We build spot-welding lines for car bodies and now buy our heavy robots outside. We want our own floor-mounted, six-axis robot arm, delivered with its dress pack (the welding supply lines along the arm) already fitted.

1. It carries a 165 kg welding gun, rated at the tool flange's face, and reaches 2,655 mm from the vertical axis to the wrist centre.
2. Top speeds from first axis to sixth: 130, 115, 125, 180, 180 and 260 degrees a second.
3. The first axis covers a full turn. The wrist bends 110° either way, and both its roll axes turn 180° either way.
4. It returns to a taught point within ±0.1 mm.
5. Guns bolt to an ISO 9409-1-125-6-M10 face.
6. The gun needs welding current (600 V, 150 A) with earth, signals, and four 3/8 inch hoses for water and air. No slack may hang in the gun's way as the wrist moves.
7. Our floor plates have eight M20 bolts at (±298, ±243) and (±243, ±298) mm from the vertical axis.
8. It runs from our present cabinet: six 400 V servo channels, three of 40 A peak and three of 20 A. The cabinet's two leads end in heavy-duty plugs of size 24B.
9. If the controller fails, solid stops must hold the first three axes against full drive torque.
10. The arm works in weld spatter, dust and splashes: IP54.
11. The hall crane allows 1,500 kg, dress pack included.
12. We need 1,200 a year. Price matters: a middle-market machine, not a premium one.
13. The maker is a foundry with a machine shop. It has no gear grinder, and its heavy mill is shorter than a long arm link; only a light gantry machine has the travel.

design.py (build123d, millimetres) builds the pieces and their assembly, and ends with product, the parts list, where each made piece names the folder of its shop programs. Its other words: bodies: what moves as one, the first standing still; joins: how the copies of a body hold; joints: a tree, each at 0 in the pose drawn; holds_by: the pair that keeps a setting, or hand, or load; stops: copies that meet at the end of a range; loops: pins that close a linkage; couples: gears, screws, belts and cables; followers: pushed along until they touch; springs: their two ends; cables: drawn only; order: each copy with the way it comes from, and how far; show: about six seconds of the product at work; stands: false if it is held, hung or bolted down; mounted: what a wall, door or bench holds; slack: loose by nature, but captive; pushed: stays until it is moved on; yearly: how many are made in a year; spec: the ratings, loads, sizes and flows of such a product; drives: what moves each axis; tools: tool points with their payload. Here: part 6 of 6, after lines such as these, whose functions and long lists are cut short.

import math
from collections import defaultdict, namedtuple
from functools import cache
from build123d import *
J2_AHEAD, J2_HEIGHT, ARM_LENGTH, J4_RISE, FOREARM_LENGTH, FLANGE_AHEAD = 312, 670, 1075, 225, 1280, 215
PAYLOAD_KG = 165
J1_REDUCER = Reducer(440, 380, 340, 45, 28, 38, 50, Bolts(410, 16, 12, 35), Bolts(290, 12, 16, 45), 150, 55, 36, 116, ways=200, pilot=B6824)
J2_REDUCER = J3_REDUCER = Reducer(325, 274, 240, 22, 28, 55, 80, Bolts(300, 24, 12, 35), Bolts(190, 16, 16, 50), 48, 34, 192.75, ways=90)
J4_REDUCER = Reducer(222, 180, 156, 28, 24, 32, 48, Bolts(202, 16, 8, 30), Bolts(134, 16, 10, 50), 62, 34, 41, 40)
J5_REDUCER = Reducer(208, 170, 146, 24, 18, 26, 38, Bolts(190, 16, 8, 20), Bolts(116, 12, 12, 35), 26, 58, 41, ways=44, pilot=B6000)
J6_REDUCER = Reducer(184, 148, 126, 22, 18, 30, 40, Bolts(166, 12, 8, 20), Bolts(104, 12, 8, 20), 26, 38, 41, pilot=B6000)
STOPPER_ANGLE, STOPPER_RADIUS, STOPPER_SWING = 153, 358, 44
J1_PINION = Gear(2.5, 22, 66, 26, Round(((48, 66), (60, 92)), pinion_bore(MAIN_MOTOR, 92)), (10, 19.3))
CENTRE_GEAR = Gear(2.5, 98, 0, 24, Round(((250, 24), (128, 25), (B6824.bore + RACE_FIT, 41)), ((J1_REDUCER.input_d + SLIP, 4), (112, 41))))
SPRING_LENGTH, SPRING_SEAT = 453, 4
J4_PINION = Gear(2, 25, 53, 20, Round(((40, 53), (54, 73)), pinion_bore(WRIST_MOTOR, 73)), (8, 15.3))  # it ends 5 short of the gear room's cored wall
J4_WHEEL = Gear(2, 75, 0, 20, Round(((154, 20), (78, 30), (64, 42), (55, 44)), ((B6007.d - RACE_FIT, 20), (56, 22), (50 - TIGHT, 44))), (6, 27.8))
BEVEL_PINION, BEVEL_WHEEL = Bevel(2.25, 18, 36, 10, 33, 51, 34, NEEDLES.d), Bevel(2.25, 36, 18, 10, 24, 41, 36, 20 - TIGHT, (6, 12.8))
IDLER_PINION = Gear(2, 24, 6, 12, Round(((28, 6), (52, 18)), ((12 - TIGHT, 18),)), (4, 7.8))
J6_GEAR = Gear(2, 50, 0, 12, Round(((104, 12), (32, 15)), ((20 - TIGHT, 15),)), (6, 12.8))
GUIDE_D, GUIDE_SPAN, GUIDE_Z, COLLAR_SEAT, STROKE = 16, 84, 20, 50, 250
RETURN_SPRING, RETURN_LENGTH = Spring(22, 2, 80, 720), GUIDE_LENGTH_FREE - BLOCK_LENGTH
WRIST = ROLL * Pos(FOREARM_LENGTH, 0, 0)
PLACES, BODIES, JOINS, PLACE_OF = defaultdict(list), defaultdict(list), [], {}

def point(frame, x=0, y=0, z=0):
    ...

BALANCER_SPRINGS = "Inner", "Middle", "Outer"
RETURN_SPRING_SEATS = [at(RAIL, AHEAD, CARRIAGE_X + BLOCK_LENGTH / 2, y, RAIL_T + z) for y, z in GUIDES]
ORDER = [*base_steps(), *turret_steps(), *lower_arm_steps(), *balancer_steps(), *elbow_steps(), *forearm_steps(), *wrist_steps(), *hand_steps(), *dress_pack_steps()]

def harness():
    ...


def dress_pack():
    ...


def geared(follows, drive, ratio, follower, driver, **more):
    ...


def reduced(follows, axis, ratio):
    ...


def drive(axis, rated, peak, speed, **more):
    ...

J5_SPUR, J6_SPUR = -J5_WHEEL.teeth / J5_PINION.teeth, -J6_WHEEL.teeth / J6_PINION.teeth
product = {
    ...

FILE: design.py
    "stops": [{"joint": "retractor", "at": 0, "between": ["Carriage-1", "Rear block-1"]}, {"joint": "retractor", "at": STROKE, "between": ["Carriage-1", "Stop pin-1"]},
              *({"joint": "swing stopper", "at": side * STOPPER_SWING, "between": ["Swing stopper-1", "Base-1"]} for side in (-1, 1))],
    "followers": [{"joint": "swing stopper", "between": ["Stopper nose-1", "Turret-1"], "pushed": True}],
    "couples": [
        reduced("centre gear", "J1", J1_REDUCER.ratio),
        geared("J1 rotor", "centre gear", -CENTRE_GEAR.teeth / J1_PINION.teeth, "J1 pinion-1", "Centre gear-1"),
        reduced("J2 rotor", "J2", J2_REDUCER.ratio),
        reduced("J3 rotor", "J3", J3_REDUCER.ratio),
        reduced("J4 tube", "J4", J4_REDUCER.ratio),
        geared("J4 rotor", "J4 tube", -J4_WHEEL.teeth / J4_PINION.teeth, "J4 pinion-1", "J4 wheel-1"),
        reduced("bevel wheel", "J5", J5_REDUCER.ratio),
        geared("J5 tube", "bevel wheel", -BEVEL_WHEEL.teeth / BEVEL_PINION.teeth, "Pinion shaft-1", "Bevel wheel-1"),
        geared("J5 motor bearing", "J4", J5_SPUR, "J5 pinion-1", "J5 wheel-1"),
        geared("J5 rotor", "J5 tube", J5_SPUR, "J5 pinion-1", "J5 wheel-1"),
        reduced("J6 gear", "J6", J6_REDUCER.ratio),
        geared("idler", "J6 gear", -J6_GEAR.teeth / IDLER_PINION.teeth, "Idler pinion-1", "J6 gear-1"),
        geared("cross shaft", "idler", 1, "Mitre gear-3", "Mitre gear-4"),
        geared("needle bearing", "J5", 1, "Mitre gear-2", "Mitre gear-1"),
        geared("J6 tube", "cross shaft", 1, "Mitre gear-2", "Mitre gear-1"),
        geared("J6 front bearing", "J4", J6_SPUR, "J6 pinion-1", "J6 wheel-1"),
        geared("J6 rear bearing", "needle bearing", J6_SPUR, "J6 pinion-1", "J6 wheel-1"),
        geared("J6 rotor", "J6 tube", J6_SPUR, "J6 pinion-1", "J6 wheel-1")],
    # Rated: the motor's torque times the whole ratio and 0.8, or the reducer's rating if that is less.
    # Weight and payload put up to 9.8 kN m on J2; the balancer leaves the drive 4.3 kN m at most, in any pose: 28 N m at its motor.
    "drives": [drive("J1", 3800, 9800, 130), drive("J2", 4600, 11500, 115), drive("J3", 4600, 11500, 125), drive("J4", 1150, 3000, 180),
               drive("J5", 1000, 2500, 180, **{"with": "J4"}), drive("J6", 600, 1500, 260, **{"with": "J4"})],  # J6's motor turns with J5 as well
    "tools": [{"on": "Tool flange-1", "at": point(WRIST, FLANGE_AHEAD), "payload_kg": PAYLOAD_KG}],
    "springs": [
        *({"copy": f"{name} spring-1", "from": ["rod", point(PLACE_OF[f"{name} spring-1"])], "to": ["can", point(PLACE_OF[f"{name} spring-1"], z=SPRING_LENGTH)]} for name in BALANCER_SPRINGS),
        *({"copy": f"Return spring-{k + 1}", "from": ["carriage", point(seat)], "to": ["forearm", point(seat, z=RETURN_LENGTH)]} for k, seat in enumerate(RETURN_SPRING_SEATS))],
    # Supply, all from the controller's cabinet, which fuses each rail and whose two-channel stop chain cuts the amplifiers and the brakes:
    #   motors    400 V three-phase from six servo amplifiers: J1 to J3 16 A, limited to 40 A at peak torque, on 2.5 mm2; J4 to J6 6.5 A, limited to 17 A, on 1 mm2;
    #             first panel socket, 18 phases on five modules of 4 x 40 A
    #   brakes    90 V DC, 0.5 A each, from the brake relay; that socket's sixth module, and two cores of 0.5 mm2 in each motor's power lead
    #   encoders  5 V, 0.3 A each, and their serial lines; second panel socket; 6 V from the battery case through the battery board,
    #             whose white lead takes half the cells' voltage through that socket to the controller's low-battery input
    #   tool I/O  24 V, 2 A; second panel socket, harness, junction box, signal plugs, signal box
    #   dress pack  welding primary 600 V 150 A and earth, weld inlet; field bus, bus socket; water and air, hose coupling
    # J1 and J2 have a power and an encoder lead each from the panel. The yellow harness carries those of J3 to J6 to the junction box's sockets:
    # 24 loose power cores, four encoder leads and the tool's lead, 280 mm2 in its 450. Tool I/O ends on the signal box's terminals.
    # Protective earth: first panel socket to the base and the panel, and a core in each motor's lead; weld inlet to the media box and its lid.
    # Supplied loose, and not yet among the pieces: a two-pole switch for the stop chain, padlocked open while the encoder cells are changed.
    "cables": harness() + dress_pack(),
    # Sleeves and protector rings are threaded onto the conduit, and plugs fitted to their lines, before these are laid in
    "order": ORDER,
    "show": [
        {"move": {"J1": 55, "J2": 42, "J3": 12, "J4": 0, "J5": 40, "J6": 0, "retractor": 130}, "seconds": 1.5},
        {"move": {"J1": 25, "J2": 30, "J3": -12, "J4": 25, "J5": 30, "J6": -25, "retractor": 90}, "seconds": 0.9},
        {"move": {"J1": -20, "J2": -30, "J3": -5, "J4": 180, "J5": 0, "J6": -180, "retractor": 0}, "seconds": 1.4},
        {"move": {"J1": -65, "J2": 35, "J3": 30, "J4": 180, "J5": -35, "J6": -180, "retractor": 110}, "seconds": 1.2},
        {"move": {"J1": 0, "J2": 0, "J3": 0, "J4": 0, "J5": 0, "J6": 0, "retractor": 0}, "seconds": 1.5}],
    "stands": False,
    "mounted": ["Base-1"],
    "spec": {"grams": 1130000, "ip": 54, "mates": [["Tool flange-1", "PCD 125"]]}}
